Our university teaches robotics to groups of students who now queue for two industrial arms. We need a small robot for the lab floor: a mecanum base with a robot arm. It must drive in any direction, map a room, see depth ahead, and pick light objects off the floor in front of its nose.

Students handle it daily on dry indoor floors. One press must cut off every wheel and arm motor while the computer still shuts down in order. The computer's memory card and network socket must be reachable with the body closed. A damaged arm must come off with its wiring without opening the body. Students also bolt their own experiments on top.

Power comes from the 12 V, 5 Ah drill batteries we already charge. Each has a foot of 80 × 60 × 48 mm and a three-lobed stem 54 mm long, and latches at its sides.

The maker is a two-person prototyping workshop. It can shape solid plastic parts up to 250 mm long, and has no money for tooling that serves a single part.

| Target | Limit |
|---|---|
| Robots a year | 40 |
| Base without arm, length × width | at most 360 × 340 mm |
| Mass with battery | at most 5 kg |
| Clear height under the base | at least 25 mm |
| Driving speed | at least 0.3 m/s |
| Arm reach from its shoulder axis | at least 370 mm |
| Payload at full reach | 0.2 kg |
| Objects gripped | from a flat card to 60 mm thick |
| All-round view hidden by the robot's own structure, arm apart | at most 30° in total |
| Room for experiments | 100 × 100 mm, M3 holes every 25 mm |
| Parts and materials | at most €1,300 a robot |

# The design

**Reaching the floor past its own nose**

The arm decides the layout, so I start there. Picking from the floor means that the forearm hangs down ahead of the body. I take two limbs of 141 mm and a hand of 136 mm from wrist axis to fingertips, 418 mm in all. With the upper arm level and the forearm straight down, the fingers can reach 277 mm below a shoulder that stands 208.5 mm above the floor.

An arm in the middle of the base would keep the weight central, but with the elbow bent its full 90° and the hand pointing straight down, the fingertips then meet the floor 192 mm ahead of the centre, and the nose ends at 164 mm, too close for a 60 mm can. So the pan axis goes 90 mm forward, and they meet it 118 mm ahead of the nose.

The price is tipping. I allow 0.12 kg for the upper arm, 0.10 kg for the forearm and 0.15 kg for the hand. Stretched forward with 0.2 kg, they pull about 180 kg·mm over the front axle. The base's 3.5 kg, 81 mm behind that axle, holds 284 kg·mm. At rest it stays down, with a margin of about 1.5. That leaves 1 N m for braking and swinging the arm, and the shoulder servo alone can add 2.7, so limits on both must be worked out.

The same masses size the joints. The shoulder holds 0.82 N m for the payload, 0.49 for the hand, 0.23 for the forearm and 0.12 for the upper arm, together 1.7 N m. The elbow holds 0.9 N m and the wrist 0.34 N m. I use 12 V bus servos and count on half their stall torque: 2.2 N m at the shoulder, 1.7 at the elbow, 0.6 at the wrist. The small wrist servo could not lift the shoulder's load even at its 1.2 N m stall.

Geared brushless joints would be smoother, but five of them would use up the parts budget. Moving the elbow servo down to the shoulder with a belt would save only 0.067 kg × 9.81 × 0.141 m = 0.09 N m, so each servo sits at its own joint and drives directly.

Each limb is a fork astride its servo, screwed to the horn on one side and to a free idler on the other. At the shoulder's 4.4 N m stall, four M2 screws at 7 mm radius carry 157 N each. I therefore countersink them and drill their holes to 2.05 mm, so that the torque does not rely on friction. Limbs are PETG, printed lying flat so that the layers run along them.

**A turntable that the servo does not carry**

Hanging the arm on the pan servo's shaft would put that 4.4 N m on a 6 mm spline. Instead a 60 × 78 × 10 mm ball bearing takes it. The moment loads its worst ball as an axial force of 4 × 4.4 / 0.069 = 255 N on the whole bearing would, which is little beside a radial rating of 11.4 kN. Two laser-cut aluminium rings clamp the outer race on three posts, and two turning discs clamp the inner race. The hub between the discs is 9.5 mm high, lower than the bearing, so the discs bear on the race and not on the print. The servo stands below, and its horn floats 0.5 mm on the spline, so it only turns the arm.

**Seeing all round under the deck**

For mapping I choose a 2D lidar. On top it would take room from the experiments and have the turret in its view. I put it in the centre of the body, with its head in a 20 mm gap between the roof and an upper deck. Four 6 mm spacers stand 102 mm from its axis and hide 3.4° each. The arm's leads also cross this gap, so their duct stands nearly end-on, in line with one spacer. It hides about 10°, and the total is about 20°.

The deck is 2 mm aluminium and carries the arm as well as the 25 mm hole grid. The lidar's head is only 1.2 mm below it. I estimate that the deck sinks 0.7 mm at the shoulder's stall torque, which must be tested.

**Wheels, and what they pry on**

Wheels of 60 mm would make the base lower, but a 36.8 mm gearbox whose shaft sits 7 mm off centre would then hang 30 + 7 − 18.4 = 18.6 mm above the floor, too low before there is any floor plate. I buy 97 mm wheels. Gearmotors of 80 rpm would drive them at about 0.39 m/s under load, but at only 0.28 m/s on the diagonal, where two wheels drive, and at 0.39 × 9 / 12 = 0.29 m/s ahead once the pack's three cells sink to 9 V. So I take gearmotors of 150 rpm, which run at 0.76 m/s unloaded. If the rollers resist with a tenth of the weight, each motor gives 0.05 N m, against 0.24 N m rated.

The wheel's middle is 38.5 mm outside the motor's face. If one wheel ever carries the whole 43 N, it twists its bracket with 1.7 N m. An acrylic floor should not take that alone, so each bracket is also screwed to the side panel 32.5 mm above its foot, where two screws share 51 N. The brackets are nylon, printed from powder, because the gearboxes run hot. Brass couplings, turned from 12 mm hexagon bar, join the motor shafts to the wheels.

**A body in pieces under 250 mm**

A moulded shell would look tidier, but a mould at a guessed €6,000 adds €150 to each of a year's 40 robots, and a one-piece print is too long for the workshop. So two 3 mm acrylic plates, cut by laser, hold a ring of printed PETG panels between them. The longest panel is 244 mm. Printed pegs locate the panels, and M3 screws go into heat-set inserts. The clear plates also insulate the boards and let students see the wiring. Two windows in the floor reach the memory card and the network and USB sockets.

The battery slides into the rear panel. Its lobed stem fits one way up, and two tinned brass blades take the current. All steady loads together draw 13 A; a 25 A blade fuse is changed from outside. The arm's four servo circuits could draw 10.5 A at stall, too much for one chain of 3 A plugs, so four leads run to its servos. They part at one twelve-way connector in the duct. The power button cuts the drives directly, while a latch keeps the computer supplied until it has shut down.

**Fingers for cards and cans**

Plain parallel jaws hold blocks well but do not wrap round a can. I use two geared cranks, driven by one servo, which push fingers on linkages. Rubber bands hold each finger on its stop until its inner link is blocked; then it curls. The pads are parallel near 60 mm and touch with 2° of crank travel left to squeeze a card. Near closing, a finger turns 1.8° for each degree of the crank, so 0.6 N m gives 0.6 / (2 × 1.8 × 0.068) = 2.5 N at each pad's tip.

**Putting it together**

Boards and drives go on the floor plate first, then the panels, then the roof with the lidar. Turntable and deck are built aside, and the arm follows joint by joint as its leads are threaded through. For repair, four screws free the deck with the whole arm; the connector comes up with it and is unplugged. The body stays shut.

**Check against the brief**

- Size: met, 321 × 300 mm over battery, camera and wheels, within 360 × 340 mm.
- Mass: open until the arm's brakes are chosen. The estimate is 4.2 kg without them, so together they may add 0.8 kg at most; to be weighed.
- Clear height: met, about 30 mm under the light strip's leads; 25 mm is asked.
- Speed: met by calculation, about 0.7 m/s under load at 12 V ahead and sideways. The worst case is the diagonal at 9 V: 0.76 × 9 / 12 / √2 = 0.40 m/s, less about a tenth under load, still over 0.3 m/s. The motors' rated 0.24 N m is three times what that takes.
- Reach: met, 418 mm for at least 370 mm.
- Payload: the joints hold 0.2 kg at full reach; for how long before the shoulder servo overheats is to be tested. The grip holds it only in gentle motion, and pad friction is to be tested: it must exceed 1.96 / (2 × 2.5) = 0.39.
- Objects: met, from a card to 60 mm. A small block can swing between the thin pads.
- Hidden view: met, about 20° of the 30° allowed.
- Depth ahead: provided by the camera in the nose.
- Battery: the bay clears the given foot and stem by 0.3 mm. Terminals, latches and the lobes' outline must be measured on a real pack.
- Experiments: met. The 5 × 5 grid spans 100 mm. The hole beside the lidar's head has no room for a nut underneath, so it is cut at 2.5 mm and tapped M3 in the deck itself. A screw there may reach 2 mm into the deck and no further, as an M3 × 5 does through a 3 mm board, to stay clear of the head. The robot's leaflet tells the students so.
- Volume: printing and laser cutting suit 40 a year without dedicated tooling.
- Cost: not costed. Plain servos, printed panels and flat plates serve it, but a priced parts list must be set against €1,300 before release.
- Stop button, access and arm removal: provided as described; the shutdown is to be tested.

One weak spot I can't accept, and here a safe stop is missed: no joint has a brake, so the arm drops when the button is pressed, perhaps onto a student's hand. Shoulder and elbow need brakes that close by spring when the drives lose power, and hold 3 and 1.4 N m, half as much again as their loads. That allows for an elbow brake of 0.2 kg, which adds 0.2 × 9.81 × 0.141 = 0.28 N m to the shoulder's 1.7; it can't be much heavier, as that servo is rated at 2.2. Still to be worked out are the make of both, their place at the joints and the current that holds them open. Their mass has to go into the tipping sum, and their price into the parts budget. Whether the wrist and gripper, which also go limp, need holding must be worked out too.

Others stay open. The turntable may tilt by up to 0.8° at stall, 6 mm at the fingertips; the university has yet to say whether that will do. The upper arm's fork roots come to an estimated 24 to 29 MPa at stall, against 35 MPa along the layers, so that limb gets thicker printed walls and a stall test. Fatigue and creep in daily use are still to be calculated, and may call for thicker cheeks.

The model below doesn't have these brakes yet, and they hold up its release.

design.py (build123d, millimetres) builds the pieces and their assembly, and ends with product, the parts list, where each made piece names the folder of its shop programs. Its other words: bodies: what moves as one, the first standing still; joins: how the copies of a body hold; joints: a tree, each at 0 in the pose drawn; stops: copies that meet at the end of a range; loops: pins that close a linkage; couples: gears, screws, belts and cables; rolls: how it runs on the floor; springs: their two ends; cables: drawn only; order: each copy with the way it comes from, and how far; show: about six seconds of the product at work; along: threaded on before the wire is fixed; in_place: wound, tied or threaded where it sits; yearly: how many are made in a year; spec: the ratings, loads, sizes and flows of such a product; drives: what moves each axis; tools: tool points with their payload. Part 1 of 4:

FILE: design.py
"""A mecanum base with a four-axis servo arm and an adaptive gripper. The nose points to -x."""
import functools
import math

from build123d import *


PAN, SHOULDER, ELBOW, WRIST = 17, 30, -78, -64
SWING = 90  # each arm axis, to either side

# Fasteners and fits
M3_CLEAR, M25_CLEAR, M2_CLEAR, M2_HEAD, M3_HEAD, M3_FLATS = 3.4, 2.8, 2.4, 4.4, 6.2, 5.5
TAPPING_PILOT, MODULE_PILOT, MODULE_HOLE = 1.8, 1.45, 2
SUNK_HEAD, SUNK_CONE, SUNK_L, HORN_HOLE, HORN_LAND = 4.5, 1.25, 8, 2.05, 4.3  # ISO 10642 M2, in a fitted hole
PEG_D, PEG_L = 3, 2.5  # locates a print in an M3 clearance hole, with room for the scatter between two of them
INSERT_D, INSERT_L, INSERT_HOLE, INSERT_TIP, BOSS_D = 4, 5, 7, 6, 9  # heat-set insert M3, and room for the hot tip
FIT, SEAM = 0.3, 0.2

# Mecanum wheels, 12 mm hexagon hub
WHEEL_D, WHEEL_W, WHEELBASE, TRACK = 97, 45, 162, 255
AXLE_Z = WHEEL_D / 2
ROLLERS, ROLLER_ORBIT, ROLLER_ANGLE = 9, 41, 45
TREAD_L, TREAD_END_R, CORE_L, CORE_D, ROLLER_PIN = 40, 5.2, 47, 7, 2.5
RIM_D, SPOKES, HEX_AF, HEX_FLOOR, WHEEL_SEAT = 53, 5, 12, 2, 13
DIMPLE_AT, DIMPLE_L, DIMPLE_W = 10.5, 5.5, 2  # in the stem of each spoke
CORNERS = {"front left": (-1, -1, 58, 21), "rear left": (1, -1, 2, 33), "front right": (-1, 1, 20, 23), "rear right": (1, 1, 40, 7)}  # end, side, turn of the spokes, turn of the rollers

# Body
PLATE_T, PLATE_R, PLATE_HALF = 3, 150, 92
FLOOR_Z, ROOF_Z = 37, 108
BODY_R, BODY_HALF, BEVEL = 162, 106, 14
ROOM_R, ROOM_HALF, ROOM_RIM_R, ROOM_RIM_HALF, RIM_BLUNT = 158, 97.5, 145, 85, 1
FACET_X, FACET_ANGLE, SIDE_END = 114, 22, 122
ARCH_R, ARCH_FLOOR_R, ARCH_DEPTH = 57, 46, 6
NOSE_ARCH_R, NOSE_ARCH_DEPTH = 55, 11  # where the arches run on into the front panel
SIDE_POST, NOSE_POST, REAR_POST = (43.5, 80), (-111, 66), (124.5, 62)
SIDE_PEG, NOSE_PEG_Y, CORNER_PEG, BAY_PEG = (25, 87), 45, (135.5, 50.5), (135, 24)
LUG_H, CORNER_TIPS = 9, (154.6, 102.2)  # the corner panels' lugs and their blunted edges
CAP_Z, CAP_GAP, CAP_LIP_R, CAP_SCREW, CAP_INSERT_L = 88, 1, 152.5, (-133, -37), 3
NOSE_SEAM_Z, NOSE_SEAM_W = 72.5, 0.5
MID_Z = (FLOOR_Z + ROOF_Z) / 2

# Gearmotor, 37 mm class, and what holds it
MOTOR_Y, MOTOR_D, GEARBOX_L, CAN_D, CAN_L, ENCODER_L = 89, 36.8, 24, 34.5, 30, 12.5
MOTOR_OFF, MOTOR_PCD, MOTOR_BOSS_D, MOTOR_BOSS_H = 7, 31, 12, 6.5
SHAFT_D, SHAFT_FLAT, SHAFT_L, SHAFT_FLAT_L = 6, 5.4, 22, 12
BRACKET_T, BRACKET_HALF, BRACKET_TOP, FOOT_X, FOOT_L = 3, 28, 26.5, 23.5, 18
FOOT_SCREW_AT, FOOT_PEG_AT, TIE_H, TIE_LAND = -13.5, -5.5, 21, 5
MOTOR_TAB_X, MOTOR_TAB_L = 11, 9
COUPLING_AT, COUPLING_L, COUPLING_BORE_L, COUPLING_PILOT, COUPLING_PILOT_L = 7.5, 33, 15.5, 5.8, 16.5
COUPLING_TAP_L, SET_SCREW_AT, COUPLING_EDGE, M4_CORE, M3_CORE = 12, 7.5, 1, 3.3, 2.5
SET_SCREW_D, SET_SCREW_L, VENT_L, VENT_W = 3, 4, 47, 12

# Sensors
CAMERA_X, CAMERA_Z, CAMERA_W, CAMERA_H, CAMERA_DEEP, CAMERA_CORNER = -164, 88.5, 165, 30, 38, 12
CAMERA_LENSES, CAMERA_SCREWS = (26, -24, -50), (47.5, 81)
BULKHEAD_T = 3.8
LIDAR_Z, LIDAR_W, LIDAR_CORNER, LIDAR_BASE, LIDAR_H, LIDAR_HEAD, LIDAR_HOLES = 88.5, 55.6, 8, 23, 41.3, 47, 43
CRADLE_T, CRADLE_HALF, CRADLE_POST = 2.5, 39, (34, 13)
SONAR_X, SONAR_Y, SONAR_CAN, SONAR_PITCH, SONAR_HOLES = 132.5, 64, 16, 26, (16, 41)  # HC-SR04
SONAR_W, SONAR_L, CRYSTAL = 20, 45, (4.5, 11, 3.5)
DISPLAY_Z, DISPLAY_W, DISPLAY_HOLES, RIBBON_W = 80, 28, 23.5, 14
DISPLAY_GLASS, DISPLAY_WINDOW, WINDOW_OFF, DISPLAY_REBATE = (26.7, 19.3, 1.5), (25, 14), 2, 2  # 0.96 inch OLED, 128 x 64
PINS, PIN_W, PIN_TAIL, HEADER_H, HEADER_WALL, HEADER_IN = 4, 0.64, 1.4, 6, 0.8, 1.3  # the modules' keyed sockets
SONAR_PINS, SONAR_PLUG_W, DISPLAY_PINS, DISPLAY_PLUG_W = 2.5, 11, 2, 9  # JST XH and JST PH: neither takes the other's plug
BUTTON_ANGLE, BUTTON_D, BUTTON_SEAT, BUTTON_WALL, BUTTON_TRAVEL, NUT_AT = 34, 16, 161, 2.6, 2.5, 2

# Drill battery, 12 V 5 Ah, and its bay: six 18650 cells, three along the stem and three across the foot
BAY_HALF, BAY_X, BAY_EAR, BAY_EAR_L, BAY_FOOT_X, BAY_TOP_X, BAY_SCREW_Y = 47, 109, 50, 12, 115, 144, 45.2
MOUTH_X, MOUTH_L, MOUTH_FLARE, SCOOP_X, SCOOP_D = 140, 9, 2, 140, 22
PACK_Z, PACK_W, PACK_H, PACK_L, PACK_CORNER, PACK_EDGE = 70.5, 80, 60, 48, 5, 1.5
STEM_L, STEM_Z, STEM_R, STEM_CELLS = 54, 5.5, 12, ((-10, 9), (0, -9), (10, 9))  # three lobes: the pack goes in one way up only
LATCH_X, LATCH_L, LATCH_W, LATCH_BARB, LATCH_PLAY = 20, 5, 14, 0.9, 0.4
FLANGE_T, FLANGE_SCREW_Z, SOCKET_WALL, SOCKET_END, SOCKET_LEAD_IN, BLADE_Z = 3, 18, 2.2, 7, 2.5, 11.5
BLADE_Y, BLADE_T, BLADE_W, BLADE_L, BLADE_FOOT, BLADE_HOLE, BLADE_POINT = 7, 0.8, 6, 15, 17, 7, 1
BLADE_BEVEL, BLADE_LAND, TERMINAL_MOUTH = 1.5, 0.3, 3  # the blade's tip is bevelled on both faces, and the pack's slots are flared
COVER_L, COVER_W, COVER_T, COVER_RIB = 36, 10, 6, 0.5  # bridges both blades and takes the plugging force

# Main fuse, ISO 8820-3 type C (ATO), and its holder in the right panel
FUSE_Z, FUSE_L, FUSE_T, FUSE_H, FUSE_SUNK = 58, 19.1, 5.1, 12.3, 6
FUSE_PITCH, FUSE_BLADE = 9.3, (5.2, 0.65, 6.5)
FUSE_BODY, FUSE_FLANGE, FUSE_SCREWS, FUSE_TAB = (24, 10, 16), (44, 12, 3), 35, (6.3, 0.8, 8)

# Boards
STANDOFF_L, PCB_T = 10, 1.6
BOARD_Z = FLOOR_Z + STANDOFF_L
STUD_L = 6
MAIN_X, MAIN_W, MAIN_L, MAIN_HOLES, MAIN_CORNER, MAIN_HOLE_D = 30, 60, 140, (52, 66), 3, 3.2
SOCKETS = {"rear left": (24, -55), "front left": (24, -40), "front right": (24, 40), "rear right": (24, 55), "battery": (5, -28), "converter": (9, 0),
           "pan": (8.5, 7.5), "shoulder": (8.5, 14.5), "elbow": (8.5, 21.5), "hand": (8.5, 28.5),
           "left sonar": (-21, 35), "right sonar": (-21, 43), "display": (-21, 51), "button": (-7, 35), "strip": (-7, 43), "controller": (-16, -35.5)}  # on the main board
COMPUTER_X, COMPUTER_Y, COMPUTER_W, COMPUTER_L, COMPUTER_HOLES = -31, 7.5, 56, 89, ((-24.5, 41), (24.5, 41), (-24.5, -17), (24.5, -17))
CONVERTER_X, CONVERTER_L, CONVERTER_W, CONVERTER_HOLES = -89, 50, 28, ((-21, 10), (21, -10))
STRIP_X, STRIP_Y, STRIP_L = 0, -33, 125
CARD_WINDOW, PORT_WINDOW, WINDOW_W, WINDOW_L, WINDOW_CORNER = (COMPUTER_X, 57), (-18, -59), 28, 34, 10  # in the bottom plate: at the memory card, and at the network and USB sockets

# Deck
SPACER_AT, SPACER_L, SHEET_T = (72.5, 71.5), 20, 1.5
DECK_T = 2  # carries the arm's tilting moment to the spacers, and stays clear of the lidar at the shoulder's stall torque
DECK_Z = ROOF_Z + PLATE_T + SPACER_L
DECK_TOP = DECK_Z + DECK_T
DECK_R = 141
DECK_EDGE = ((129, 55), (119.5, 59), (119, 81.5), (60, 81.5), (48, 75.5), (-42, 75.5), (-62, 81.5), (-91, 81.5), (-110, 61.5), (-127, 61))  # its notches let a driver down to the roof's corner screws
DECK_ROUNDS = (3, 4, 10, 20, 20, 30, 30, 10, 6, 5)
GRID_X, GRID_PITCH, GRID_N, GRID_HOLE, SPARE_X = 75, 25, 5, 3.2, -18.5
SLOT_AT, SLOT_L, SLOT_W, SLOT_ANGLE = (-55, -57), 24, 6, 38
DUCT_L, DUCT_W, DUCT_WALL, DUCT_WAY = 27, 11, 1.5, 13  # in line with a spacer, as the lidar sees it
COUPLER_L, COUPLER_W, COUPLER_H, COUPLER_HEAD, ARM_PLUG_W = 18, 7.4, 13, 4.5, 15.5  # the arm's twelve-way connector, which lies in the duct

# Turntable, ball bearing 6812
PAN_X, POST_D, POST_L, POST_TAP_L, POST_DRILL_L, POST_EDGE = -90, 6, 40, 9, 12, 0.3
BEARING_BORE, BEARING_OD, BEARING_W = 60, 78, 10
POST_R = BEARING_OD / 2 + 1.6  # the three screws centre the outer ring
RING_D, RING_BORE, DISC_D, DISC_BOLT_R = 100, 73, 65, 27
HUB_BORE, HUB_H = 45.5, BEARING_W - 0.5  # lower than the bearing by twice the printer's scatter, so that the discs always clamp the inner ring
CHIMNEY_X, CHIMNEY_D, CHIMNEY_BORE, CHIMNEY_LIP = -19.5, 15.4, 13, 1  # passes a bus plug beside two leads
HUB_PEG_ANGLE, HUB_PLAY = 60, 0.2
CLINCH_HOLE, CLINCH_D, CLINCH_H, CLINCH_SHANK = 4.2, 6.3, 1.5, 0.9  # self-clinching nut M3
TABLE_Z = DECK_TOP + POST_L
TABLE_TOP = TABLE_Z + BEARING_W + 2 * SHEET_T
HOLDER_BASE, HOLDER_LUG, HOLDER_H, HOLDER_WALL = 3, 14, 22, 2.5
HOLDER_SCREWS = ((-8, 0), (2, -6.5), (2, 6.5), (25.5, 0))  # from under the deck
HORN_FLOAT = 0.5  # the pan horn hangs from its disc and finds its own height on the spline, so that the servo takes no weight
DOOR_X, DOOR_W, DOOR_H, DOOR_EYE_X, DOOR_EYE_D = 12, 10, 5.5, 0, 3

# Bus servos: output along y, horn at +y, tail at -z
HORN_D, HORN_T, HORN_PCD, SPLINE_D, SPLINE_L = 20, 4, 14, 6, 8
BIG_W, BIG_HALF, BIG_NOSE, BIG_TAIL, BIG_HORN, BIG_MIDDLE = 20, 20, 10, 31, 28, 17
BIG_HOLES = [(x, z) for x in (-7.3, 7.3) for z in (-14.5, -27.5)]
SMALL_W, SMALL_HALF, SMALL_NOSE, SMALL_TAIL, SMALL_HORN, SMALL_COVER = 23, 12, 11, 28, 21, 2.5
SMALL_HOLES = [(x, z) for x in (-6.5, 6.5) for z in (-14.5, -23.5)]
SMALL_BACK_HOLES = [(x, z) for x in (-6.5, 6.5) for z in (6, -23.5)]
PLUG_W, PLUG_T, PLUG_IN, PLUG_OUT, SMALL_PLUG_Z = 8, 4, 3, 3, -19  # three-pin 2.5 mm bus plug
BUS_D, BUS_W, BUS_PITCH = 1.6, 4.8, 2  # thickness and width of a flat bus lead, and from one to the next where they lie face to face
COVER_GROOVE_Z, COVER_GROOVE_W = -9, 5  # across the small servo's back
MOTOR_PLUG_W, PLUG_GRIP, USB_W, USB_T, USB_IN, USB_GRIP = 13, 0.06, 12, 4.5, 10, 18  # six-pin 2 mm plug; USB type A
INLET_X, TYPE_C_W, TYPE_C_T, TYPE_C_IN = 14, 8.3, 2.5, 6.5  # the computer's 5 V inlet, USB type C

# Arm: each link runs along z, with its flat front at -x
SHOULDER_X, SHOULDER_Z, UPPER_L, FORE_L = -6, 208.5, 141, 141
LIMB_HALF, CHEEK_T, CHEEK_EDGE, WALL_END, SNUG = 14, 5.5, 0.6, 11, 0.1
HORN_SEAT, IDLER_FLOAT = 1, 0.3  # depth of the horn's seat in a cheek; the idler slides out on its shaft to meet the other
WAIST_R, WAIST_X, BLEND = 10, 3.5, 10
UPPER_CROTCH, FORE_CROTCH, FORK_WEB, FORK_CORNER, POCKET_FLOOR = 34, 20, 5, 3, 4
FORK_ROOT = 2.5  # inside, where the horn's cheek hands the servo's torque to the web
BIG_POCKET, SMALL_POCKET, FLARE_L = 26, 19, 13
CHANNEL_W, FUNNEL, FUNNEL_LIP, FUNNEL_L = 10, (24, 26), 2, 6
GROOVE_W, GROOVE_ANGLE, GROOVE_DEPTHS = 6, 150, (16, 3)  # takes the hand's lead flat under the elbow servo
SEAT_FRONT, SEAT_T = -7, 7
SEAT_SCREWS = ((-1, -15), (-1, 15), (14, -11), (14, 11))
STAY_X, STAY_Y, STAY_T, STAY_W, STAY_TOP, STAY_NOTCH = -21, 14, 3.5, 11, 217, 0.5  # the elbow's and the hand's lead are tied to it side by side
STRAP_Z, STRAP_W, STRAP_T, STRAP_HEAD = 212.5, 2.5, 1, (5, 3.6, 4.7)  # cable tie
WRIST_CROTCH, WRIST_WEB, WRIST_CORNER, WRIST_ROOT = 18, 7, 7, 1

# Gripper: x across, y forward from the wrist axis, z up
MAST_Y, MAST_T, MAST_W, MAST_TOP, MAST_EYE, MAST_HOLES = 23, 4, 32, 56, 40, 26
BACK_Y, BACK_T, BACK_HALF = MAST_Y + MAST_T, 4, 24
BACK_SCREWS = [(x, z) for x in (-4.5, 4.5) for z in (1.5, -6.5)]
LINK_TOP, LINK_T, LINK_W, EYE_R, LAP_GAP = 1, 11.6, 8, 4.5, 0.2
LINK_FOOT, LAP_Z = LINK_TOP - LINK_T, LINK_TOP - LINK_T / 2
TOP_PLATE_Z, TOP_PLATE_T, LOW_PLATE_T = 6, 6, 3
TOP_PLATE_TOP, LOW_PLATE_Z = TOP_PLATE_Z + TOP_PLATE_T, LINK_FOOT - LAP_GAP - LOW_PLATE_T
MODULE, TEETH, BACKLASH, GEAR_HUB_R, BUSH_D, BUSH_L = 1.5, 16, 0.25, 10, 6, 12
GEAR, KNEE, ROOT = Vector(MODULE * TEETH / 2, 44.5), Vector(62, 55), Vector(27, 64)
CRANK_RELIEF, RELIEF_R = 0.3, 14  # in the low plate, under the drive crank, which hangs from the horn
INNER_L, FINGER_BASE, INNER_LAP, OUTER_LAP = 38.5, 17, 5.5, 8
KNUCKLE = ROOT + Vector(0, INNER_L)
HEEL = KNUCKLE + Vector(FINGER_BASE, 0)
FINGER_STEP, FACE_L, FACE_ANGLE, TIP_R, TIP_GROOVE_AT, TIP_GROOVE_R = 5, 25, 12, 3, 2, 0.8
PAD_L, PAD_W, PAD_T = 24, 10, 1.5
BAND_T, BAND_H, BAND_Z, BAND_BOSS_D, WASHER_D, WASHER_T = 1.2, 2.6, LINK_TOP + 0.5, 7, 7, 0.5
SLEEVE_D, SLEEVE_BORE, SLEEVE_SEAT, PIVOT_HOLE = 4, 3.1, 3.97, 4.2  # each pivot screw clamps a sleeve, which is pressed into one piece (5/32 inch reamer) and runs in the other
PIVOT_SLEEVE, HEEL_SLEEVE, ROOT_SLEEVE = 12, 15, 25
GRIP_SHUT, GRIP_OPEN, CURL = 10, -18, 30  # of the crank, and of a finger on its link; the pads touch at 8, and the rest lets the servo squeeze a card

LOW = (Align.CENTER, Align.CENTER, Align.MIN)
HIGH = (Align.CENTER, Align.CENTER, Align.MAX)
UP, DOWN, SIDES = (0, 0, 1), (0, 0, -1), (-1, 1)


def seat(at, out):
    """The place of a screw, insert or plug: z points out of the work."""
    return Plane(origin=at, z_dir=out).location


def polar(radius, degrees):
    return Vector(radius * math.cos(math.radians(degrees)), radius * math.sin(math.radians(degrees)))


def heading(way):
    return math.degrees(math.atan2(way.Y, way.X))


def block(x0, x1, y0, y1, z0, z1, mode=Mode.ADD):
    with Locations(((x0 + x1) / 2, (y0 + y1) / 2, (z0 + z1) / 2)):
        Box(abs(x1 - x0), abs(y1 - y0), abs(z1 - z0), mode=mode)


def sink(seats, d, depth, above=0):
    """A hole into the work at each seat, begun some way above it."""
    with Locations(*[s * Pos(0, 0, above) for s in seats]):
        Cylinder(d / 2, depth + above, align=HIGH, mode=Mode.SUBTRACT)


def counterbore(seats, d, depth, head, above):
    sink(seats, d, depth)
    sink(seats, head, 0, above)


def pegs(seats, length=PEG_L):
    """A peg with a lead-in, standing out of the work at each seat."""
    with BuildPart(mode=Mode.PRIVATE) as peg:
        Cylinder(PEG_D / 2, length, align=LOW)
        chamfer(peg.edges().sort_by(Axis.Z)[-1], 0.4)
    with Locations(*seats):
        add(peg.part)


def lifted(seats, by):
    return [s * Pos(0, 0, by) for s in seats]


def flipped(seats):
    return [s * Rot(180, 0, 0) for s in seats]


def within(frame, seats):
    return [frame * s for s in seats]


# Frames of the axles, links and units
AXLES = [Pos(end * WHEELBASE / 2, side * MOTOR_Y, AXLE_Z) * Rot(0, 0, 90 + 90 * side) * Rot(90, 0, 0) for end, side, _, _ in CORNERS.values()]
SHAFTS = [axle * Rot(0, 0, corner[2]) for axle, corner in zip(AXLES, CORNERS.values())]
WHEEL_AT = TRACK / 2 - MOTOR_Y
WHEELS = [axle * Pos(0, 0, WHEEL_AT) * Rot(0, 0, corner[3]) for axle, corner in zip(AXLES, CORNERS.values())]
HANDS = [end * side for end, side, _, _ in CORNERS.values()]  # the top rollers form an X
TABLE = Pos(PAN_X, 0, 0)
TURRET = TABLE * Rot(0, 0, PAN)
UPPER = TURRET * Pos(SHOULDER_X, 0, SHOULDER_Z) * Rot(0, SHOULDER, 0)
FORE = UPPER * Pos(0, 0, UPPER_L) * Rot(0, ELBOW, 0)
HAND = FORE * Pos(0, 0, FORE_L) * Rot(0, WRIST, 0)
GRIP = HAND * Plane.YZ.location
PAN_SERVO = Plane((0, 0, TABLE_Z - HORN_FLOAT - SMALL_HORN), x_dir=(0, -1, 0), z_dir=(-1, 0, 0)).location  # on the table
SHOULDER_SERVO = Pos(SHOULDER_X, 0, SHOULDER_Z) * Rot(0, -90, 0)  # on the turret
ELBOW_SERVO, WRIST_SERVO = Pos(0, 0, UPPER_L), Pos(0, 0, FORE_L)
GRIP_SERVO = Plane((-GEAR.X, GEAR.Y, LINK_TOP + SMALL_HORN), x_dir=(0, 1, 0), z_dir=(-1, 0, 0)).location
SONARS = [Plane((SONAR_X, side * SONAR_Y, MID_Z), x_dir=(0, side, 0), z_dir=(1, 0, 0)).location for side in SIDES]
DISPLAY = Plane((0, ROOM_HALF, DISPLAY_Z), x_dir=(-1, 0, 0), z_dir=(0, 1, 0)).location
BUTTON = Rot(0, 0, BUTTON_ANGLE) * Plane.YZ.offset(BUTTON_SEAT).location * Pos(0, MID_Z, 0)
FUSE_HOLDER = Plane((0, BODY_HALF, FUSE_Z), x_dir=(-1, 0, 0), z_dir=(0, 1, 0)).location
FUSE = Pos(0, 0, FUSE_FLANGE[2] - FUSE_SUNK)  # in its holder
DUCT = Pos(*SLOT_AT, ROOF_Z + PLATE_T) * Rot(0, 0, SLOT_ANGLE)
BAY = Pos(BAY_X, 0, PACK_Z)
SOCKET_X = -STEM_L - FIT - SOCKET_END
BLADE_X = BAY_X + SOCKET_X - BLADE_T  # the back of the blades' feet
COVER = Plane((BLADE_X, 0, PACK_Z + BLADE_Z), x_dir=(0, 1, 0), z_dir=(-1, 0, 0)).location
BLADES = [Plane((SOCKET_X, side * BLADE_Y, BLADE_Z), x_dir=(0, side, 0), z_dir=(-1, 0, 0)).location for side in SIDES]  # in the bay
MAIN, COMPUTER, CONVERTER = Pos(MAIN_X, 0, BOARD_Z), Pos(COMPUTER_X, COMPUTER_Y, BOARD_Z), Pos(CONVERTER_X, 0, BOARD_Z)


def on_axles(seats):
    return [axle * s for axle in AXLES for s in seats]


def roller_place(k, hand):
    return Rot(0, 0, k * 360 / ROLLERS) * Pos(ROLLER_ORBIT, 0, 0) * Rot(-hand * ROLLER_ANGLE, 0, 0)


def horn_face(side, face):
    return Plane((0, side * face, 0), x_dir=(1, 0, 0), z_dir=(0, side, 0)).location


def horn_seats(above):
    return [Pos(polar(HORN_PCD / 2, 90 * k)) * Pos(0, 0, above) for k in range(4)]


def disc_faces(horn):
    """Where idler and horn meet their cheeks."""
    return [horn_face(-1, horn + IDLER_FLOAT), horn_face(1, horn)]


def cheek_seats(horn):
    """The heads lie alike in both cheeks, so far out that the tips turn clear of the servo's case."""
    return [horn_face(side, horn) * s for side in SIDES for s in horn_seats(HORN_LAND)]


def case_seats(holes, face, sides=SIDES):
    return [seat((x, side * face, z), (0, side, 0)) for side in sides for x, z in holes]


def mirrored(point, side):
    return Vector(side * point.X, point.Y)


# Seats of inserts and screws, in the frame of what carries them
SIDE_POSTS = [(end * SIDE_POST[0], side * SIDE_POST[1]) for side in SIDES for end in SIDES]
NOSE_POSTS = [(NOSE_POST[0], side * NOSE_POST[1]) for side in SIDES]
REAR_POSTS = [(REAR_POST[0], side * REAR_POST[1]) for side in SIDES]
BAY_FEET = [(BAY_FOOT_X, side * BAY_SCREW_Y) for side in SIDES]
PANEL_FEET = [seat((x, y, FLOOR_Z), DOWN) for x, y in SIDE_POSTS + REAR_POSTS + NOSE_POSTS + BAY_FEET]
PANEL_HEADS = [Pos(x, y, ROOF_Z) for x, y in SIDE_POSTS + REAR_POSTS + [(BAY_TOP_X, 0)]]
NOSE_HEADS = [Pos(x, y, CAP_Z) for x, y in NOSE_POSTS]
CAP_HEAD = Pos(*CAP_SCREW, ROOF_Z)
BULKHEAD_X = CAMERA_X + CAMERA_DEEP
SIDE_PEGS = {side: [seat((end * SIDE_PEG[0], side * SIDE_PEG[1], FLOOR_Z), DOWN) for end in SIDES] for side in SIDES}
NOSE_PEGS, CORNER_PEGS, BAY_PEGS = ([seat((x, side * y, FLOOR_Z), DOWN) for side in SIDES] for x, y in ((BULKHEAD_X + BULKHEAD_T / 2, NOSE_PEG_Y), CORNER_PEG, BAY_PEG))
BRACKET_FEET, BRACKET_PEGS = ([seat((side * FOOT_X, FLOOR_Z - AXLE_Z, z), (0, -1, 0)) for side in SIDES] for z in (FOOT_SCREW_AT, FOOT_PEG_AT))
BRACKET_TIES = [Pos(side * FOOT_X, TIE_H, BRACKET_T) for side in SIDES]
MOTOR_HOLES = [Pos(polar(MOTOR_PCD / 2, 60 * k) + Vector(0, MOTOR_OFF)) for k in range(6)]
MOTOR_SEATS = lifted(MOTOR_HOLES[:4], BRACKET_T)
CAMERA_SEATS = [seat((BULKHEAD_X + BULKHEAD_T, side * CAMERA_SCREWS[0], CAMERA_SCREWS[1]), (1, 0, 0)) for side in SIDES]
CRADLE_HEADS = [Pos(end * CRADLE_POST[0], side * CRADLE_POST[1], ROOF_Z) for end in SIDES for side in SIDES]
LIDAR_SEATS = [seat((end * LIDAR_HOLES / 2, side * LIDAR_HOLES / 2, LIDAR_Z - CRADLE_T), DOWN) for end in SIDES for side in SIDES]
SONAR_SEATS = [seat((k * SONAR_HOLES[0] / 2, k * SONAR_HOLES[1] / 2, -PCB_T), DOWN) for k in SIDES]
DISPLAY_SEATS = [seat((i * DISPLAY_HOLES / 2, k * DISPLAY_HOLES / 2, -PCB_T), DOWN) for i in SIDES for k in SIDES]
FLANGE_SEATS = [seat((0, side * BAY_SCREW_Y, k * FLANGE_SCREW_Z), (-1, 0, 0)) for side in SIDES for k in SIDES]
BLADE_SEATS = [blade * Pos(BLADE_HOLE, 0, BLADE_T) for blade in BLADES]
FUSE_SEATS = [Pos(side * FUSE_SCREWS / 2, 0, 0) for side in SIDES]
FUSE_TABS = [seat((side * FUSE_PITCH / 2, 0, -FUSE_BODY[2] - FUSE_TAB[2]), DOWN) for side in SIDES]
MAIN_SEATS = [Pos(i * MAIN_HOLES[0] / 2, k * MAIN_HOLES[1], 0) for i in SIDES for k in (-1, 0, 1)]
M3_STANDOFFS = within(MAIN, MAIN_SEATS) + [CONVERTER * Pos(x, y, 0) for x, y in CONVERTER_HOLES]
M25_STANDOFFS = [COMPUTER * Pos(x, y, 0) for x, y in COMPUTER_HOLES]
SPACERS = [Pos(end * SPACER_AT[0], side * SPACER_AT[1], ROOF_Z + PLATE_T) for end in SIDES for side in SIDES]
POSTS = [Pos(polar(POST_R, 120 * k)) for k in range(3)]
DISC_BOLTS = [Pos(polar(DISC_BOLT_R, 120 * k)) for k in range(3)]
HUB_PEGS = [Pos(polar(DISC_BOLT_R, side * HUB_PEG_ANGLE)) for side in SIDES]
PAN_SEATS = within(PAN_SERVO, case_seats(SMALL_BACK_HOLES, SMALL_HALF + 4, (-1,)))
HOLDER_FEET = [seat((x, y, DECK_TOP), DOWN) for x, y in HOLDER_SCREWS]
SEAT_FEET = [seat((x, y, TABLE_TOP), DOWN) for x, y in SEAT_SCREWS]
BIG_SEATS, WRIST_SEATS = case_seats(BIG_HOLES, BIG_HALF + 3.5), case_seats(SMALL_HOLES, SMALL_HALF + 4)
GRIP_SEATS = within(GRIP_SERVO, case_seats(SMALL_HOLES, SMALL_HALF + 4, (1,)))
BACK_INSERTS = [seat((x, MAST_Y, z), (0, 1, 0)) for x, z in BACK_SCREWS]
IDLE_INSERT = Pos(GEAR.X, GEAR.Y, LINK_TOP + LAP_GAP + INSERT_L)  # melted in from above, through the servo's bed
CRANKS = [Pos(mirrored(GEAR, side)) * Rot(0, 0, heading(mirrored(KNEE - GEAR, side))) for side in SIDES]
CRANK_SEATS = [Rot(0, 0, 45) * Pos(0, 0, LINK_TOP) * Rot(180, 0, 0) * s for s in horn_seats(5)]
SHOULDER_SOCKETS = [Plane((0, -12, BIG_NOSE), x_dir=(1, 0, 0), z_dir=UP).location, Plane((BIG_W / 2, 13, -8), x_dir=(0, 0, 1), z_dir=(1, 0, 0)).location]
ELBOW_SOCKETS = [Plane((0, 0, -BIG_TAIL), x_dir=(0, 1, 0), z_dir=DOWN).location, Plane((-BIG_W / 2, 12, -25), x_dir=(0, 0, 1), z_dir=(-1, 0, 0)).location]
MOTOR_SOCKET = Plane((0, MOTOR_OFF + 15, -GEARBOX_L - CAN_L - 7.5), x_dir=(1, 0, 0), z_dir=(0, 1, 0)).location
MOTOR_TABS = [seat((side * MOTOR_TAB_X, MOTOR_OFF, -GEARBOX_L - CAN_L - MOTOR_TAB_L), DOWN) for side in SIDES]
SONAR_SOCKET = Plane((HEADER_IN - SONAR_W / 2, 0, -PCB_T - HEADER_H), x_dir=(0, 1, 0), z_dir=DOWN).location
DISPLAY_SOCKET = Plane((0, DISPLAY_W / 2 - HEADER_IN, -PCB_T - HEADER_H), x_dir=(1, 0, 0), z_dir=DOWN).location
LIDAR_SOCKET = Plane.XZ.offset(LIDAR_W / 2).location * Pos(0, 6, 0)
USB_PORTS = [Plane.XZ.offset(COMPUTER_L / 2 + 2).location * Pos(x, PCB_T + z, 0) for x, z in ((-19, 12), (-1, 12), (-1, 4))]
POWER_INLET = Plane((INLET_X, COMPUTER_L / 2 + 1, PCB_T + TYPE_C_T / 2 + 0.4), x_dir=(1, 0, 0), z_dir=(0, 1, 0)).location
SMALL_SOCKETS = [Plane((0, -SMALL_HALF, SMALL_PLUG_Z), x_dir=(0, 0, 1), z_dir=(0, -1, 0)).location, Plane((0, 6, -SMALL_TAIL), x_dir=(1, 0, 0), z_dir=DOWN).location]


# ---------------------------------------------------------------- body

def hull(radius, half, rim_r, rim_half):
    """A drum with two flats, bevelled above and below."""
    low, high = FLOOR_Z + BEVEL, ROOF_Z - BEVEL
    with BuildPart() as drum:
        with BuildSketch(Plane.XZ):
            Polygon((0, FLOOR_Z), (rim_r, FLOOR_Z), (radius, low), (radius, high), (rim_r, ROOF_Z), (0, ROOF_Z), align=None)
        revolve(axis=Axis.Z, revolution_arc=360)
        with BuildSketch(Plane.YZ):
            edge = [(rim_half, FLOOR_Z), (half, low), (half, high), (rim_half, ROOF_Z)]
            Polygon(*edge, *[(-y, z) for y, z in reversed(edge)], align=None)
        extrude(amount=radius + 1, both=True, mode=Mode.INTERSECT)
    return drum.part


@functools.cache
def skin():
    """The outside of the body, with its corner facets and wheel arches."""
    with BuildPart() as body:
        add(hull(BODY_R, BODY_HALF, PLATE_R, PLATE_HALF))
        for end in SIDES:
            for side in SIDES:
                with Locations(Pos(end * FACET_X, side * BODY_HALF, MID_Z) * Rot(0, 0, 90 - 90 * side - end * side * FACET_ANGLE)):
                    Box(60, 10, 80, align=(Align.CENTER, Align.MIN, Align.CENTER), mode=Mode.SUBTRACT)
        with Locations(*lifted(AXLES, BODY_HALF - ARCH_DEPTH - MOTOR_Y)):
            Cone(ARCH_FLOOR_R, 2 * ARCH_R - ARCH_FLOOR_R, 2 * ARCH_DEPTH, align=LOW, mode=Mode.SUBTRACT)
    return body.part


def room(radius, rim_r):
    """The inside of the body; the rims end blunt."""
    with BuildPart() as inside:
        with BuildSketch(Plane.XY.offset(FLOOR_Z)):
            Circle(rim_r + RIM_BLUNT)
            Rectangle(3 * rim_r, 2 * (ROOM_RIM_HALF + RIM_BLUNT), mode=Mode.INTERSECT)
        extrude(amount=ROOF_Z - FLOOR_Z)
        add(hull(radius, ROOM_HALF, rim_r, ROOM_RIM_HALF))
    return inside.part


@functools.cache
def wall():
    with BuildPart() as ring:
        add(skin())
        add(room(ROOM_R, ROOM_RIM_R), mode=Mode.SUBTRACT)
    return ring.part


def post(x, y, to_x, to_y, z0, z1):
    """A screw boss with its rib to the wall."""
    with Locations((x, y, z0)):
        Cylinder(BOSS_D / 2, z1 - z0, align=LOW)
        with Locations(Rot(0, 0, heading(Vector(to_x - x, to_y - y)))):
            Box(math.hypot(to_x - x, to_y - y), BOSS_D / 2, z1 - z0, align=(Align.MIN, Align.CENTER, Align.MIN))


def side_panel(side):
    with BuildPart() as panel:
        add(skin())
        add(room(BODY_R, BODY_R), mode=Mode.SUBTRACT)
        for end in SIDES:
            post(end * SIDE_POST[0], side * SIDE_POST[1], end * SIDE_POST[0], side * (ROOM_HALF + 1), FLOOR_Z, ROOF_Z)
        for tie in on_axles(BRACKET_TIES):  # pilasters, which take the wheel's tilting moment from the top of its bracket
            block(tie.position.X - BOSS_D / 2, tie.position.X + BOSS_D / 2, side * (MOTOR_Y + BRACKET_T), side * (ROOM_HALF + 1), FLOOR_Z, ROOF_Z)
        add(skin(), mode=Mode.INTERSECT)
        block(-SIDE_END, SIDE_END, side * 70, side * 110, 0, 120, Mode.INTERSECT)
        for end in SIDES:  # room for the motor bracket and the coupling
            x = end * WHEELBASE / 2
            for reach, high in ((110, 8), (MOTOR_Y + BRACKET_T + RIM_BLUNT, 9 + RIM_BLUNT)):
                block(x - BRACKET_HALF - 0.5, x + BRACKET_HALF + 0.5, side * 70, side * reach, 0, FLOOR_Z + high, Mode.SUBTRACT)
        sink(lifted(AXLES, 20), HEX_AF + 5, 20)
        counterbore(on_axles(lifted(BRACKET_TIES, TIE_LAND)), M3_CLEAR, TIE_LAND + 1, M3_HEAD, ARCH_DEPTH)
        sink(PANEL_FEET + PANEL_HEADS, INSERT_D, INSERT_HOLE)
        pegs(SIDE_PEGS[side])
    return panel.part


def make_side_panel():
    return side_panel(-1)


def make_display_panel():
    with BuildPart() as panel:
        add(side_panel(1))
        with Locations(DISPLAY):  # a rebate for the glass, its ribbon and the header's tails, and the window
            Box(DISPLAY_GLASS[0] + 2 * FIT, DISPLAY_GLASS[1] + 2 * FIT, 2 * DISPLAY_REBATE, mode=Mode.SUBTRACT)
            Box(RIBBON_W + 2 * FIT, DISPLAY_W + 2 * FIT, 2 * DISPLAY_REBATE, mode=Mode.SUBTRACT)
            with Locations((0, WINDOW_OFF, 0)):
                Box(*DISPLAY_WINDOW, 20, mode=Mode.SUBTRACT)
        sink(within(DISPLAY, lifted(DISPLAY_SEATS, -PCB_T)), MODULE_PILOT, 6)
        with Locations(FUSE_HOLDER):  # the main fuse is changed from outside
            Box(FUSE_BODY[0] + 2 * FIT, FUSE_BODY[1] + 2 * FIT, FUSE_BODY[2], align=HIGH, mode=Mode.SUBTRACT)
        sink(within(FUSE_HOLDER, FUSE_SEATS), INSERT_D, INSERT_HOLE)
    return panel.part


@functools.cache
def nose():
    """Front panel and cap as one, with the camera's bed."""
    with BuildPart() as front:
        add(wall())
        block(BULKHEAD_X, BULKHEAD_X + BULKHEAD_T, -BODY_HALF, BODY_HALF, FLOOR_Z, ROOF_Z)  # bulkhead
        for side in SIDES:
            block(-BODY_R, BULKHEAD_X, side * 28, side * 31, FLOOR_Z, CAMERA_Z)  # ribs under the camera
            block(-BODY_R, BULKHEAD_X, side * 62, side * BODY_HALF, FLOOR_Z, ROOF_Z)  # filled corners
            block(BULKHEAD_X, -SIDE_END, side * ROOM_RIM_HALF, side * BODY_HALF, FLOOR_Z, ROOF_Z)
        add(skin(), mode=Mode.INTERSECT)
        with Locations(*lifted(AXLES[::2], BODY_HALF - NOSE_ARCH_DEPTH - MOTOR_Y)):
            Cone(ARCH_FLOOR_R, NOSE_ARCH_R, NOSE_ARCH_DEPTH, align=LOW, mode=Mode.SUBTRACT)
        block(-200, -SIDE_END - SEAM, -110, 110, 0, 120, Mode.INTERSECT)
        for x, y in NOSE_POSTS:
            post(x, y, BULKHEAD_X + 1, y, FLOOR_Z, ROOF_Z)
        with BuildSketch(Plane.YZ.offset(BULKHEAD_X)):
            with Locations((0, CAMERA_Z)):
                RectangleRounded(CAMERA_W + 2 * FIT, CAMERA_H + 2 * FIT, CAMERA_CORNER + FIT)
        extrude(amount=-CAMERA_DEEP - 5, mode=Mode.SUBTRACT)
        block(BULKHEAD_X - 1, BULKHEAD_X + 5, -9, 9, CAP_Z - 12, CAP_Z + 2, Mode.SUBTRACT)  # camera lead
    return front.part


def make_front_panel():
    with BuildPart() as panel:
        add(nose())
        block(-200, 0, -110, 110, 0, CAP_Z, Mode.INTERSECT)
        with BuildSketch(Plane.XY.offset(NOSE_SEAM_Z)):  # the fine seam under the camera
            Circle(BODY_R + 1)
            Circle(BODY_R - NOSE_SEAM_W, mode=Mode.SUBTRACT)
        extrude(amount=-NOSE_SEAM_W, mode=Mode.SUBTRACT)
        sink(PANEL_FEET, INSERT_D, INSERT_HOLE)
        sink(NOSE_HEADS, INSERT_D, INSERT_HOLE + 2)
        sink(CAMERA_SEATS, M3_CLEAR, BULKHEAD_T + 1)
        pegs(NOSE_PEGS)
    return panel.part


def make_front_cap():
    with BuildPart() as cap:
        add(nose())
        block(-200, 0, -110, 110, CAP_Z + CAP_GAP, 120, Mode.INTERSECT)
        with BuildSketch(Plane.XY.offset(CAMERA_Z)):  # a blunt lip over the camera
            Rectangle(2 * BODY_R, CAMERA_W - CAMERA_CORNER)
            Circle(CAP_LIP_R, mode=Mode.SUBTRACT)
        extrude(amount=ROOF_Z - CAMERA_Z, mode=Mode.SUBTRACT)
        with Locations(*NOSE_HEADS):
            Cylinder(BOSS_D / 2, CAP_GAP, align=LOW)
        sink(NOSE_HEADS, M3_CLEAR, 1, ROOF_Z - CAP_Z)
        post(*CAP_SCREW, BULKHEAD_X + 1, CAP_SCREW[1], CAMERA_Z + CAMERA_H / 2 + FIT, ROOF_Z)
        sink([CAP_HEAD], INSERT_D, INSERT_HOLE)
    return cap.part


def scoop():
    """Room for a finger on each of the battery's latches."""
    with BuildPart() as recess:
        with BuildSketch(Plane.YZ.offset(SCOOP_X)):
            with Locations((0, MID_Z)):
                SlotCenterToCenter(2 * BAY_HALF + 1, SCOOP_D)
        extrude(amount=BODY_R - SCOOP_X)
    return recess.part


def corner_panel(side):
    x, y = REAR_POST[0], side * REAR_POST[1]
    with BuildPart() as panel:
        add(wall())
        block(SONAR_X, BODY_R, side * BAY_HALF, side * (SONAR_Y + SONAR_W / 2 + 1.5), FLOOR_Z, ROOF_Z)  # seat of the ultrasonic module
        add(skin(), mode=Mode.INTERSECT)
        block(SIDE_END + SEAM, CORNER_TIPS[0], side * (BAY_HALF + SEAM), side * CORNER_TIPS[1], 0, 120, Mode.INTERSECT)
        post(x, y, SONAR_X + 1, y, FLOOR_Z, FLOOR_Z + LUG_H)
        post(x, y, SONAR_X + 1, y, ROOF_Z - LUG_H, ROOF_Z)
        add(scoop(), mode=Mode.SUBTRACT)
        sonar = SONARS[side > 0]
        sink([sonar * Pos(0, k * SONAR_PITCH / 2, 0) for k in SIDES], SONAR_CAN + 2 * FIT, 1, 30)
        with Locations(sonar):  # room for the crystal and the header's tails
            Box(SONAR_W, CRYSTAL[1] + 2, 2 * CRYSTAL[2] + 1, mode=Mode.SUBTRACT)
        sink(within(sonar, lifted(SONAR_SEATS, -PCB_T)), MODULE_PILOT, 6)
        sink(PANEL_FEET + PANEL_HEADS, INSERT_D, INSERT_HOLE)
        pegs([CORNER_PEGS[side > 0]])
    return panel.part


def make_left_corner_panel():
    return corner_panel(-1)


def make_right_corner_panel():
    with BuildPart() as panel:
        add(corner_panel(1))
        counterbore([BUTTON], BUTTON_D + 0.3, 8, BUTTON_D + 3, 2)
        sink(lifted([BUTTON], -BUTTON_WALL), BUTTON_D + 6, 4)
    return panel.part


def pack_outline(grown=0):
    with BuildSketch() as foot:
        RectangleRounded(PACK_W + 2 * grown, PACK_H + 2 * grown, PACK_CORNER + grown)
    return foot.sketch


def make_battery_panel():
    with BuildPart() as panel:
        block(BAY_X, BODY_R, -BAY_HALF, BAY_HALF, FLOOR_Z, ROOF_Z)
        block(BAY_X, BAY_X + BAY_EAR_L, -BAY_EAR, BAY_EAR, FLOOR_Z, ROOF_Z)
        add(skin(), mode=Mode.INTERSECT)
        throat, mouth = (Plane.YZ.offset(x) * Pos(0, PACK_Z) * pack_outline(grown) for x, grown in ((MOUTH_X, FIT), (MOUTH_X + MOUTH_L, FIT + MOUTH_FLARE)))
        extrude(throat, amount=BAY_X - MOUTH_X, mode=Mode.SUBTRACT)
        loft([throat, mouth], ruled=True, mode=Mode.SUBTRACT)  # a flared mouth leads the pack in
        extrude(mouth, amount=BODY_R - MOUTH_X, mode=Mode.SUBTRACT)
        with BuildSketch():  # blunt lips, flush with the plates
            Rectangle(BODY_R, PACK_W + 2 * (FIT + MOUTH_FLARE), align=(Align.MIN, Align.CENTER))
            Circle(PLATE_R, mode=Mode.SUBTRACT)
        extrude(amount=ROOF_Z, mode=Mode.SUBTRACT)
        add(scoop(), mode=Mode.SUBTRACT)
        with Locations(BAY):
            block(LATCH_X - 2, LATCH_X + LATCH_L + LATCH_PLAY, -BAY_EAR, BAY_EAR, -LATCH_W / 2 - 0.5, LATCH_W / 2 + 0.5, Mode.SUBTRACT)  # latch windows
        sink(PANEL_FEET + within(BAY, FLANGE_SEATS), INSERT_D, INSERT_HOLE)
        sink(PANEL_HEADS, INSERT_D, INSERT_HOLE + 1)
        pegs(BAY_PEGS)
    return panel.part


def stem_outline(grown=0):
    with BuildSketch() as stem:
        with Locations((0, STEM_Z)):
            Polygon(*STEM_CELLS, align=None)
        offset(amount=STEM_R + grown)
    return stem.sketch


def make_battery_connector():
    with BuildPart() as socket:
        with BuildSketch(Plane.YZ):
            with Locations((0, STEM_Z - 1)):
                RectangleRounded(2 * BAY_EAR, 2 * (FLANGE_SCREW_Z + BOSS_D), 4)
        extrude(amount=-FLANGE_T)
        with BuildSketch(Plane.YZ):
            add(stem_outline(FIT + SOCKET_WALL))
        extrude(amount=SOCKET_X)
        with BuildSketch(Plane.YZ):
            add(stem_outline(FIT))
        extrude(amount=-STEM_L - FIT, mode=Mode.SUBTRACT)
        chamfer(socket.faces().sort_by(Axis.X)[-1].inner_wires()[0].edges(), SOCKET_LEAD_IN)
        with Locations(*BLADES):
            Box(BLADE_T + 2 * FIT, BLADE_W + 2 * FIT, 20, mode=Mode.SUBTRACT)
            Box(4 * BLADE_T, BLADE_W + 2 * FIT, 2, mode=Mode.SUBTRACT)  # room for the bend
        sink(lifted(BLADE_SEATS, -BLADE_T), TAPPING_PILOT, SOCKET_END + 1)
        sink(FLANGE_SEATS, M3_CLEAR, 1, FLANGE_T)
    return socket.part


def make_battery_contact():
    t = BLADE_T
    with BuildPart() as blade:
        with BuildSketch(Plane.XZ) as profile:
            Polygon((BLADE_FOOT, 0), (BLADE_FOOT, t), (-t / 2, t), (-t / 2, -BLADE_L), (t / 2, -BLADE_L), (t / 2, 0), align=None)
            fillet(profile.vertices().sort_by_distance((t / 2, 0))[0], t)
            fillet(profile.vertices().sort_by_distance((-t / 2, t))[0], 2 * t)
        extrude(amount=BLADE_W / 2, both=True)
        chamfer(blade.edges().filter_by(Axis.X).group_by(Axis.Z)[0], BLADE_POINT)
        with BuildSketch(Plane.XZ):
            for side in SIDES:
                Polygon(*[(side * x, z) for x, z in ((BLADE_LAND / 2, -BLADE_L), (t / 2, -BLADE_L), (t / 2, BLADE_BEVEL - BLADE_L))][::side], align=None)
        extrude(amount=BLADE_W, both=True, mode=Mode.SUBTRACT)
        sink([Pos(BLADE_HOLE, 0, t)], M2_CLEAR, t)
    return blade.part


def make_contact_cover():
    """Lies on both blades' feet, right behind the blades, between their two screws; the feet's ends stand out for the leads."""
    with BuildPart() as cover:
        with BuildSketch():
            RectangleRounded(COVER_L, COVER_W, 2)
            pierce([Pos(side * (BLADE_Y + BLADE_HOLE), 0) for side in SIDES], M2_CLEAR)
        extrude(amount=COVER_T)
        Box(2 * (BLADE_Y - BLADE_T), COVER_W, COVER_RIB, align=HIGH)  # stands between the two poles
    return cover.part


def plate_outline():
    with BuildSketch() as outline:
        Circle(PLATE_R)
        Rectangle(3 * PLATE_R, 2 * PLATE_HALF, mode=Mode.INTERSECT)
    return outline.sketch


def pierce(seats, d):
    """Holes in a flat sketch, under these seats."""
    with Locations(*[(s.position.X, s.position.Y) for s in seats]):
        Circle(d / 2, mode=Mode.SUBTRACT)


def make_bottom_plate():
    with BuildPart() as plate:
        with BuildSketch():
            add(plate_outline())
            pierce(PANEL_FEET + M3_STANDOFFS + on_axles(BRACKET_FEET), M3_CLEAR)
            pierce(SIDE_PEGS[-1] + SIDE_PEGS[1] + NOSE_PEGS + CORNER_PEGS + BAY_PEGS + on_axles(BRACKET_PEGS), M3_CLEAR)
            pierce(M25_STANDOFFS, PLATE_T)  # the smallest hole that this sheet takes
            with Locations(CARD_WINDOW, PORT_WINDOW):  # the card comes out, and a network or USB lead goes in, with the body shut
                RectangleRounded(WINDOW_W, WINDOW_L, WINDOW_CORNER, mode=Mode.SUBTRACT)
            with GridLocations(WHEELBASE, 2 * PLATE_HALF, 2, 2):  # air for the motors, and room under their gearboxes; open to the edge behind each wheel
                SlotOverall(2 * VENT_L, VENT_W, rotation=90, mode=Mode.SUBTRACT)
        extrude(amount=PLATE_T)
    return plate.part

def make_top_plate():
    with BuildPart() as plate:
        with BuildSketch():
            add(plate_outline())
            RectangleRounded(LIDAR_W + 1, LIDAR_W + 1, LIDAR_CORNER, mode=Mode.SUBTRACT)
            pierce(PANEL_HEADS + NOSE_HEADS + [CAP_HEAD] + CRADLE_HEADS + SPACERS, M3_CLEAR)
            with Locations(SLOT_AT):
                SlotOverall(SLOT_L, SLOT_W, rotation=SLOT_ANGLE, mode=Mode.SUBTRACT)
        extrude(amount=PLATE_T)
    return plate.part


def make_deck():
    with BuildPart() as deck:
        with BuildSketch() as outline:
            with BuildLine():
                for side in SIDES:
                    Polyline(*[(x, side * y) for x, y in DECK_EDGE])
                for x, y in (DECK_EDGE[0], DECK_EDGE[-1]):
                    ThreePointArc((x, y), (math.copysign(DECK_R, x), 0), (x, -y))
            make_face()
            for (x, y), radius in zip(DECK_EDGE, DECK_ROUNDS):
                fillet([outline.vertices().sort_by_distance((x, side * y))[0] for side in SIDES], radius)
            reach = GRID_N // 2
            grid = [(i, k) for i in range(-reach, reach + 1) for k in range(-reach, reach + 1)]
            pierce([Pos(GRID_X + i * GRID_PITCH, k * GRID_PITCH) for i, k in grid if (i, k) != (-reach, 0)], GRID_HOLE)
            pierce([Pos(GRID_X - reach * GRID_PITCH, 0)], M3_CORE)  # tapped M3: the lidar's head leaves no room for a nut
            pierce([Pos(SPARE_X, side * GRID_PITCH) for side in SIDES], GRID_HOLE)
            pierce(SPACERS + within(TABLE, POSTS + HOLDER_FEET), M3_CLEAR)
            with Locations(SLOT_AT):
                SlotOverall(SLOT_L, SLOT_W, rotation=SLOT_ANGLE, mode=Mode.SUBTRACT)
        extrude(amount=DECK_T)
    return deck.part


def make_cable_duct():
    """Stands in the top plate's slot and reaches up to the deck. It holds the arm's connector, which comes up out of it when the deck is lifted."""
    with BuildPart() as duct:
        with BuildSketch():
            SlotOverall(DUCT_L, DUCT_W)
        extrude(amount=SPACER_L - FIT)
        with BuildSketch(Plane.XY.offset(DUCT_WALL)):
            SlotOverall(DUCT_L - 2 * DUCT_WALL, DUCT_W - 2 * DUCT_WALL)
        extrude(amount=SPACER_L, mode=Mode.SUBTRACT)
        with BuildSketch():  # the spigot
            SlotOverall(SLOT_L - FIT, SLOT_W - FIT)
        extrude(amount=-PEG_L)
        chamfer(duct.edges().group_by(Axis.Z)[0], 0.4)
        Box(DUCT_WAY, SLOT_W, 2 * PEG_L, mode=Mode.SUBTRACT)
    return duct.part


def make_motor_bracket():
    """Stands on the bottom plate and is tied to the side panel at its top, so that the wheel does not pry the acrylic."""
    foot = FLOOR_Z - AXLE_Z
    with BuildPart() as bracket:
        block(-BRACKET_HALF, BRACKET_HALF, foot, BRACKET_TOP, 0, BRACKET_T)
        for side in SIDES:
            with BuildSketch(Plane.YZ.offset(side * FOOT_X)):
                Polygon((foot, 0), (foot, -FOOT_L), (foot + LUG_H, -FOOT_L), (BRACKET_TOP, -INSERT_L), (BRACKET_TOP, 0), align=None)
            extrude(amount=BRACKET_HALF - FOOT_X, both=True)
        sink([Pos(0, 0, BRACKET_T)], MOTOR_BOSS_D + 0.4, BRACKET_T)
        chamfer(bracket.edges().filter_by(GeomType.CIRCLE).filter_by(lambda e: e.is_closed), 0.5)
        sink(MOTOR_SEATS, M3_CLEAR, BRACKET_T)
        sink(BRACKET_FEET + BRACKET_TIES, INSERT_D, INSERT_HOLE)
        pegs(BRACKET_PEGS)
    return bracket.part


def make_wheel_coupling():  # 12 mm wheel hexagon on a 6 mm D shaft
    corner = HEX_AF / math.sqrt(3)
    point = COUPLING_PILOT_L + (COUPLING_PILOT - M4_CORE) / 2 / math.tan(math.radians(59))
    with BuildPart() as coupling:
        with BuildSketch(Plane.XZ):
            Polygon((SHAFT_D / 2 + 0.4, 0), (corner - COUPLING_EDGE, 0), (corner + 1, COUPLING_EDGE + 1), (corner + 1, COUPLING_L - COUPLING_EDGE - 1), (corner - COUPLING_EDGE, COUPLING_L),
                    (2.3, COUPLING_L), (2, COUPLING_L - 0.3), (2, COUPLING_L - COUPLING_TAP_L), (M4_CORE / 2, COUPLING_L - COUPLING_TAP_L), (M4_CORE / 2, point),
                    (COUPLING_PILOT / 2, COUPLING_PILOT_L), (COUPLING_PILOT / 2, COUPLING_BORE_L), (SHAFT_D / 2, COUPLING_BORE_L), (SHAFT_D / 2, 0.4), align=None)
        revolve(axis=Axis.Z)
        with BuildSketch():
            RegularPolygon(corner, 6)
        extrude(amount=COUPLING_L, mode=Mode.INTERSECT)
        sink([seat((0, HEX_AF / 2, SET_SCREW_AT), (0, 1, 0))], SET_SCREW_D, HEX_AF / 2)
    return coupling.part


def make_lidar_cradle():
    half, floor = LIDAR_W / 2, LIDAR_Z - CRADLE_T
    with BuildPart() as cradle:
        with BuildSketch(Plane.XY.offset(floor)):
            RectangleRounded(LIDAR_W + 1, LIDAR_W + 1, LIDAR_CORNER)
        extrude(amount=CRADLE_T)
        with BuildSketch(Plane.XY.offset(floor)):
            RectangleRounded(2 * CRADLE_HALF, 2 * CRADLE_POST[1] + 10, 4)
        extrude(amount=ROOF_Z - floor)
        block(-half - FIT, half + FIT, -half, half, LIDAR_Z, ROOF_Z, Mode.SUBTRACT)
        sink([Pos(0, 0, LIDAR_Z)], 34, CRADLE_T)
        sink(LIDAR_SEATS, M25_CLEAR, CRADLE_T)
        sink(CRADLE_HEADS, INSERT_D, INSERT_HOLE)
    return cradle.part


def make_main_board():
    with BuildPart() as board:
        with BuildSketch():
            RectangleRounded(MAIN_W, MAIN_L, MAIN_CORNER)
            pierce(MAIN_SEATS, MAIN_HOLE_D)
        extrude(amount=PCB_T)
    return board.part


# ---------------------------------------------------------------- turntable

def make_pan_holder():
    """Lies on the deck with its lugs round the posts, and is screwed down, so that it takes the servo's torque without play."""
    floor = PAN_SERVO.position.Z - SMALL_HALF
    length, middle = SMALL_NOSE + SMALL_TAIL, (SMALL_TAIL - SMALL_NOSE) / 2
    with BuildPart() as holder:
        with BuildSketch(Plane.XY.offset(DECK_TOP)):
            for k in range(3):
                SlotCenterPoint(polar(POST_R / 2, 120 * k), polar(POST_R, 120 * k), HOLDER_LUG)
            pierce(POSTS, POST_D + FIT)
        extrude(amount=HOLDER_BASE)
        with BuildSketch(Plane.XY.offset(DECK_TOP)):
            with Locations((middle, 0)):
                RectangleRounded(length + 2 * HOLDER_WALL + FIT, SMALL_W + 2 * HOLDER_WALL + FIT, 1.5)
        extrude(amount=HOLDER_H)
        block(-SMALL_NOSE - FIT, SMALL_TAIL + FIT, -SMALL_W / 2 - FIT, SMALL_W / 2 + FIT, floor, TABLE_Z, Mode.SUBTRACT)
        chamfer(holder.faces().sort_by(Axis.Z)[-1].inner_wires()[0].edges(), 0.6)
        block(DOOR_X - DOOR_W / 2, DOOR_X + DOOR_W / 2, -SMALL_W, SMALL_W, DECK_TOP, DECK_TOP + DOOR_H, Mode.SUBTRACT)  # the leads' door, and their tunnel under the servo
        sink([seat((DOOR_EYE_X, -SMALL_W / 2 - HOLDER_WALL, DECK_TOP + HOLDER_BASE + DOOR_EYE_D / 2 + 0.5), (0, -1, 0))], DOOR_EYE_D, HOLDER_WALL + 1, 1)
        counterbore(PAN_SEATS, M2_CLEAR, 5, M2_HEAD, 5)
        sink(HOLDER_FEET, INSERT_D, INSERT_HOLE)
    return holder.part


def make_turntable_post():
    point = M3_CORE / 2 / math.tan(math.radians(59))
    end = [(0, POST_DRILL_L + point), (M3_CORE / 2, POST_DRILL_L), (M3_CORE / 2, POST_TAP_L), (1.5, POST_TAP_L), (1.5, 0.2), (1.7, 0), (POST_D / 2 - POST_EDGE, 0), (POST_D / 2, POST_EDGE)]
    with BuildPart() as pillar:
        with BuildSketch(Plane.XZ):
            Polygon(*end, *[(r, POST_L - z) for r, z in reversed(end)], align=None)
        revolve(axis=Axis.Z)
    return pillar.part


def make_fixed_ring():
    with BuildPart() as ring:
        with BuildSketch():
            Circle(RING_D / 2)
            Circle(RING_BORE / 2, mode=Mode.SUBTRACT)
            pierce(POSTS, M3_CLEAR)
        extrude(amount=SHEET_T)
    return ring.part


def make_turning_disc():
    with BuildPart() as disc:
        with BuildSketch():
            Circle(DISC_D / 2)
            pierce(DISC_BOLTS, CLINCH_HOLE)
            pierce(SEAT_FEET + HUB_PEGS, M3_CLEAR)
            pierce(horn_seats(0), M2_CLEAR)
            pierce([Pos(0, 0)], SPLINE_D)
            pierce([Pos(CHIMNEY_X, 0)], CHIMNEY_D + FIT)
        extrude(amount=SHEET_T)
    return disc.part


def make_turntable_hub():
    """Centres the bearing's inner ring and, by its pegs, both discs; its chimney keeps the leads off their edges."""
    stand = SHEET_T + CHIMNEY_LIP
    with BuildPart() as hub:
        Cylinder((BEARING_BORE - HUB_PLAY) / 2, HUB_H, align=LOW)
        chamfer(hub.edges().filter_by(GeomType.CIRCLE), 0.6)
        sink([Pos(0, 0, HUB_H)], HUB_BORE, HUB_H)
        with Locations((CHIMNEY_X, 0, -stand)):
            Cylinder(CHIMNEY_D / 2, BEARING_W + 2 * stand, align=LOW)
        sink([Pos(CHIMNEY_X, 0, BEARING_W + stand)], CHIMNEY_BORE, BEARING_W + 2 * stand)
        fillet(hub.edges().group_by(Axis.Z)[0] + hub.edges().group_by(Axis.Z)[-1], 0.5)
        sink(lifted(DISC_BOLTS, HUB_H), M3_CLEAR, HUB_H)
        pegs(flipped(HUB_PEGS), SHEET_T)
        pegs(lifted(HUB_PEGS, HUB_H), SHEET_T + (BEARING_W - HUB_H) / 2)
    return hub.part
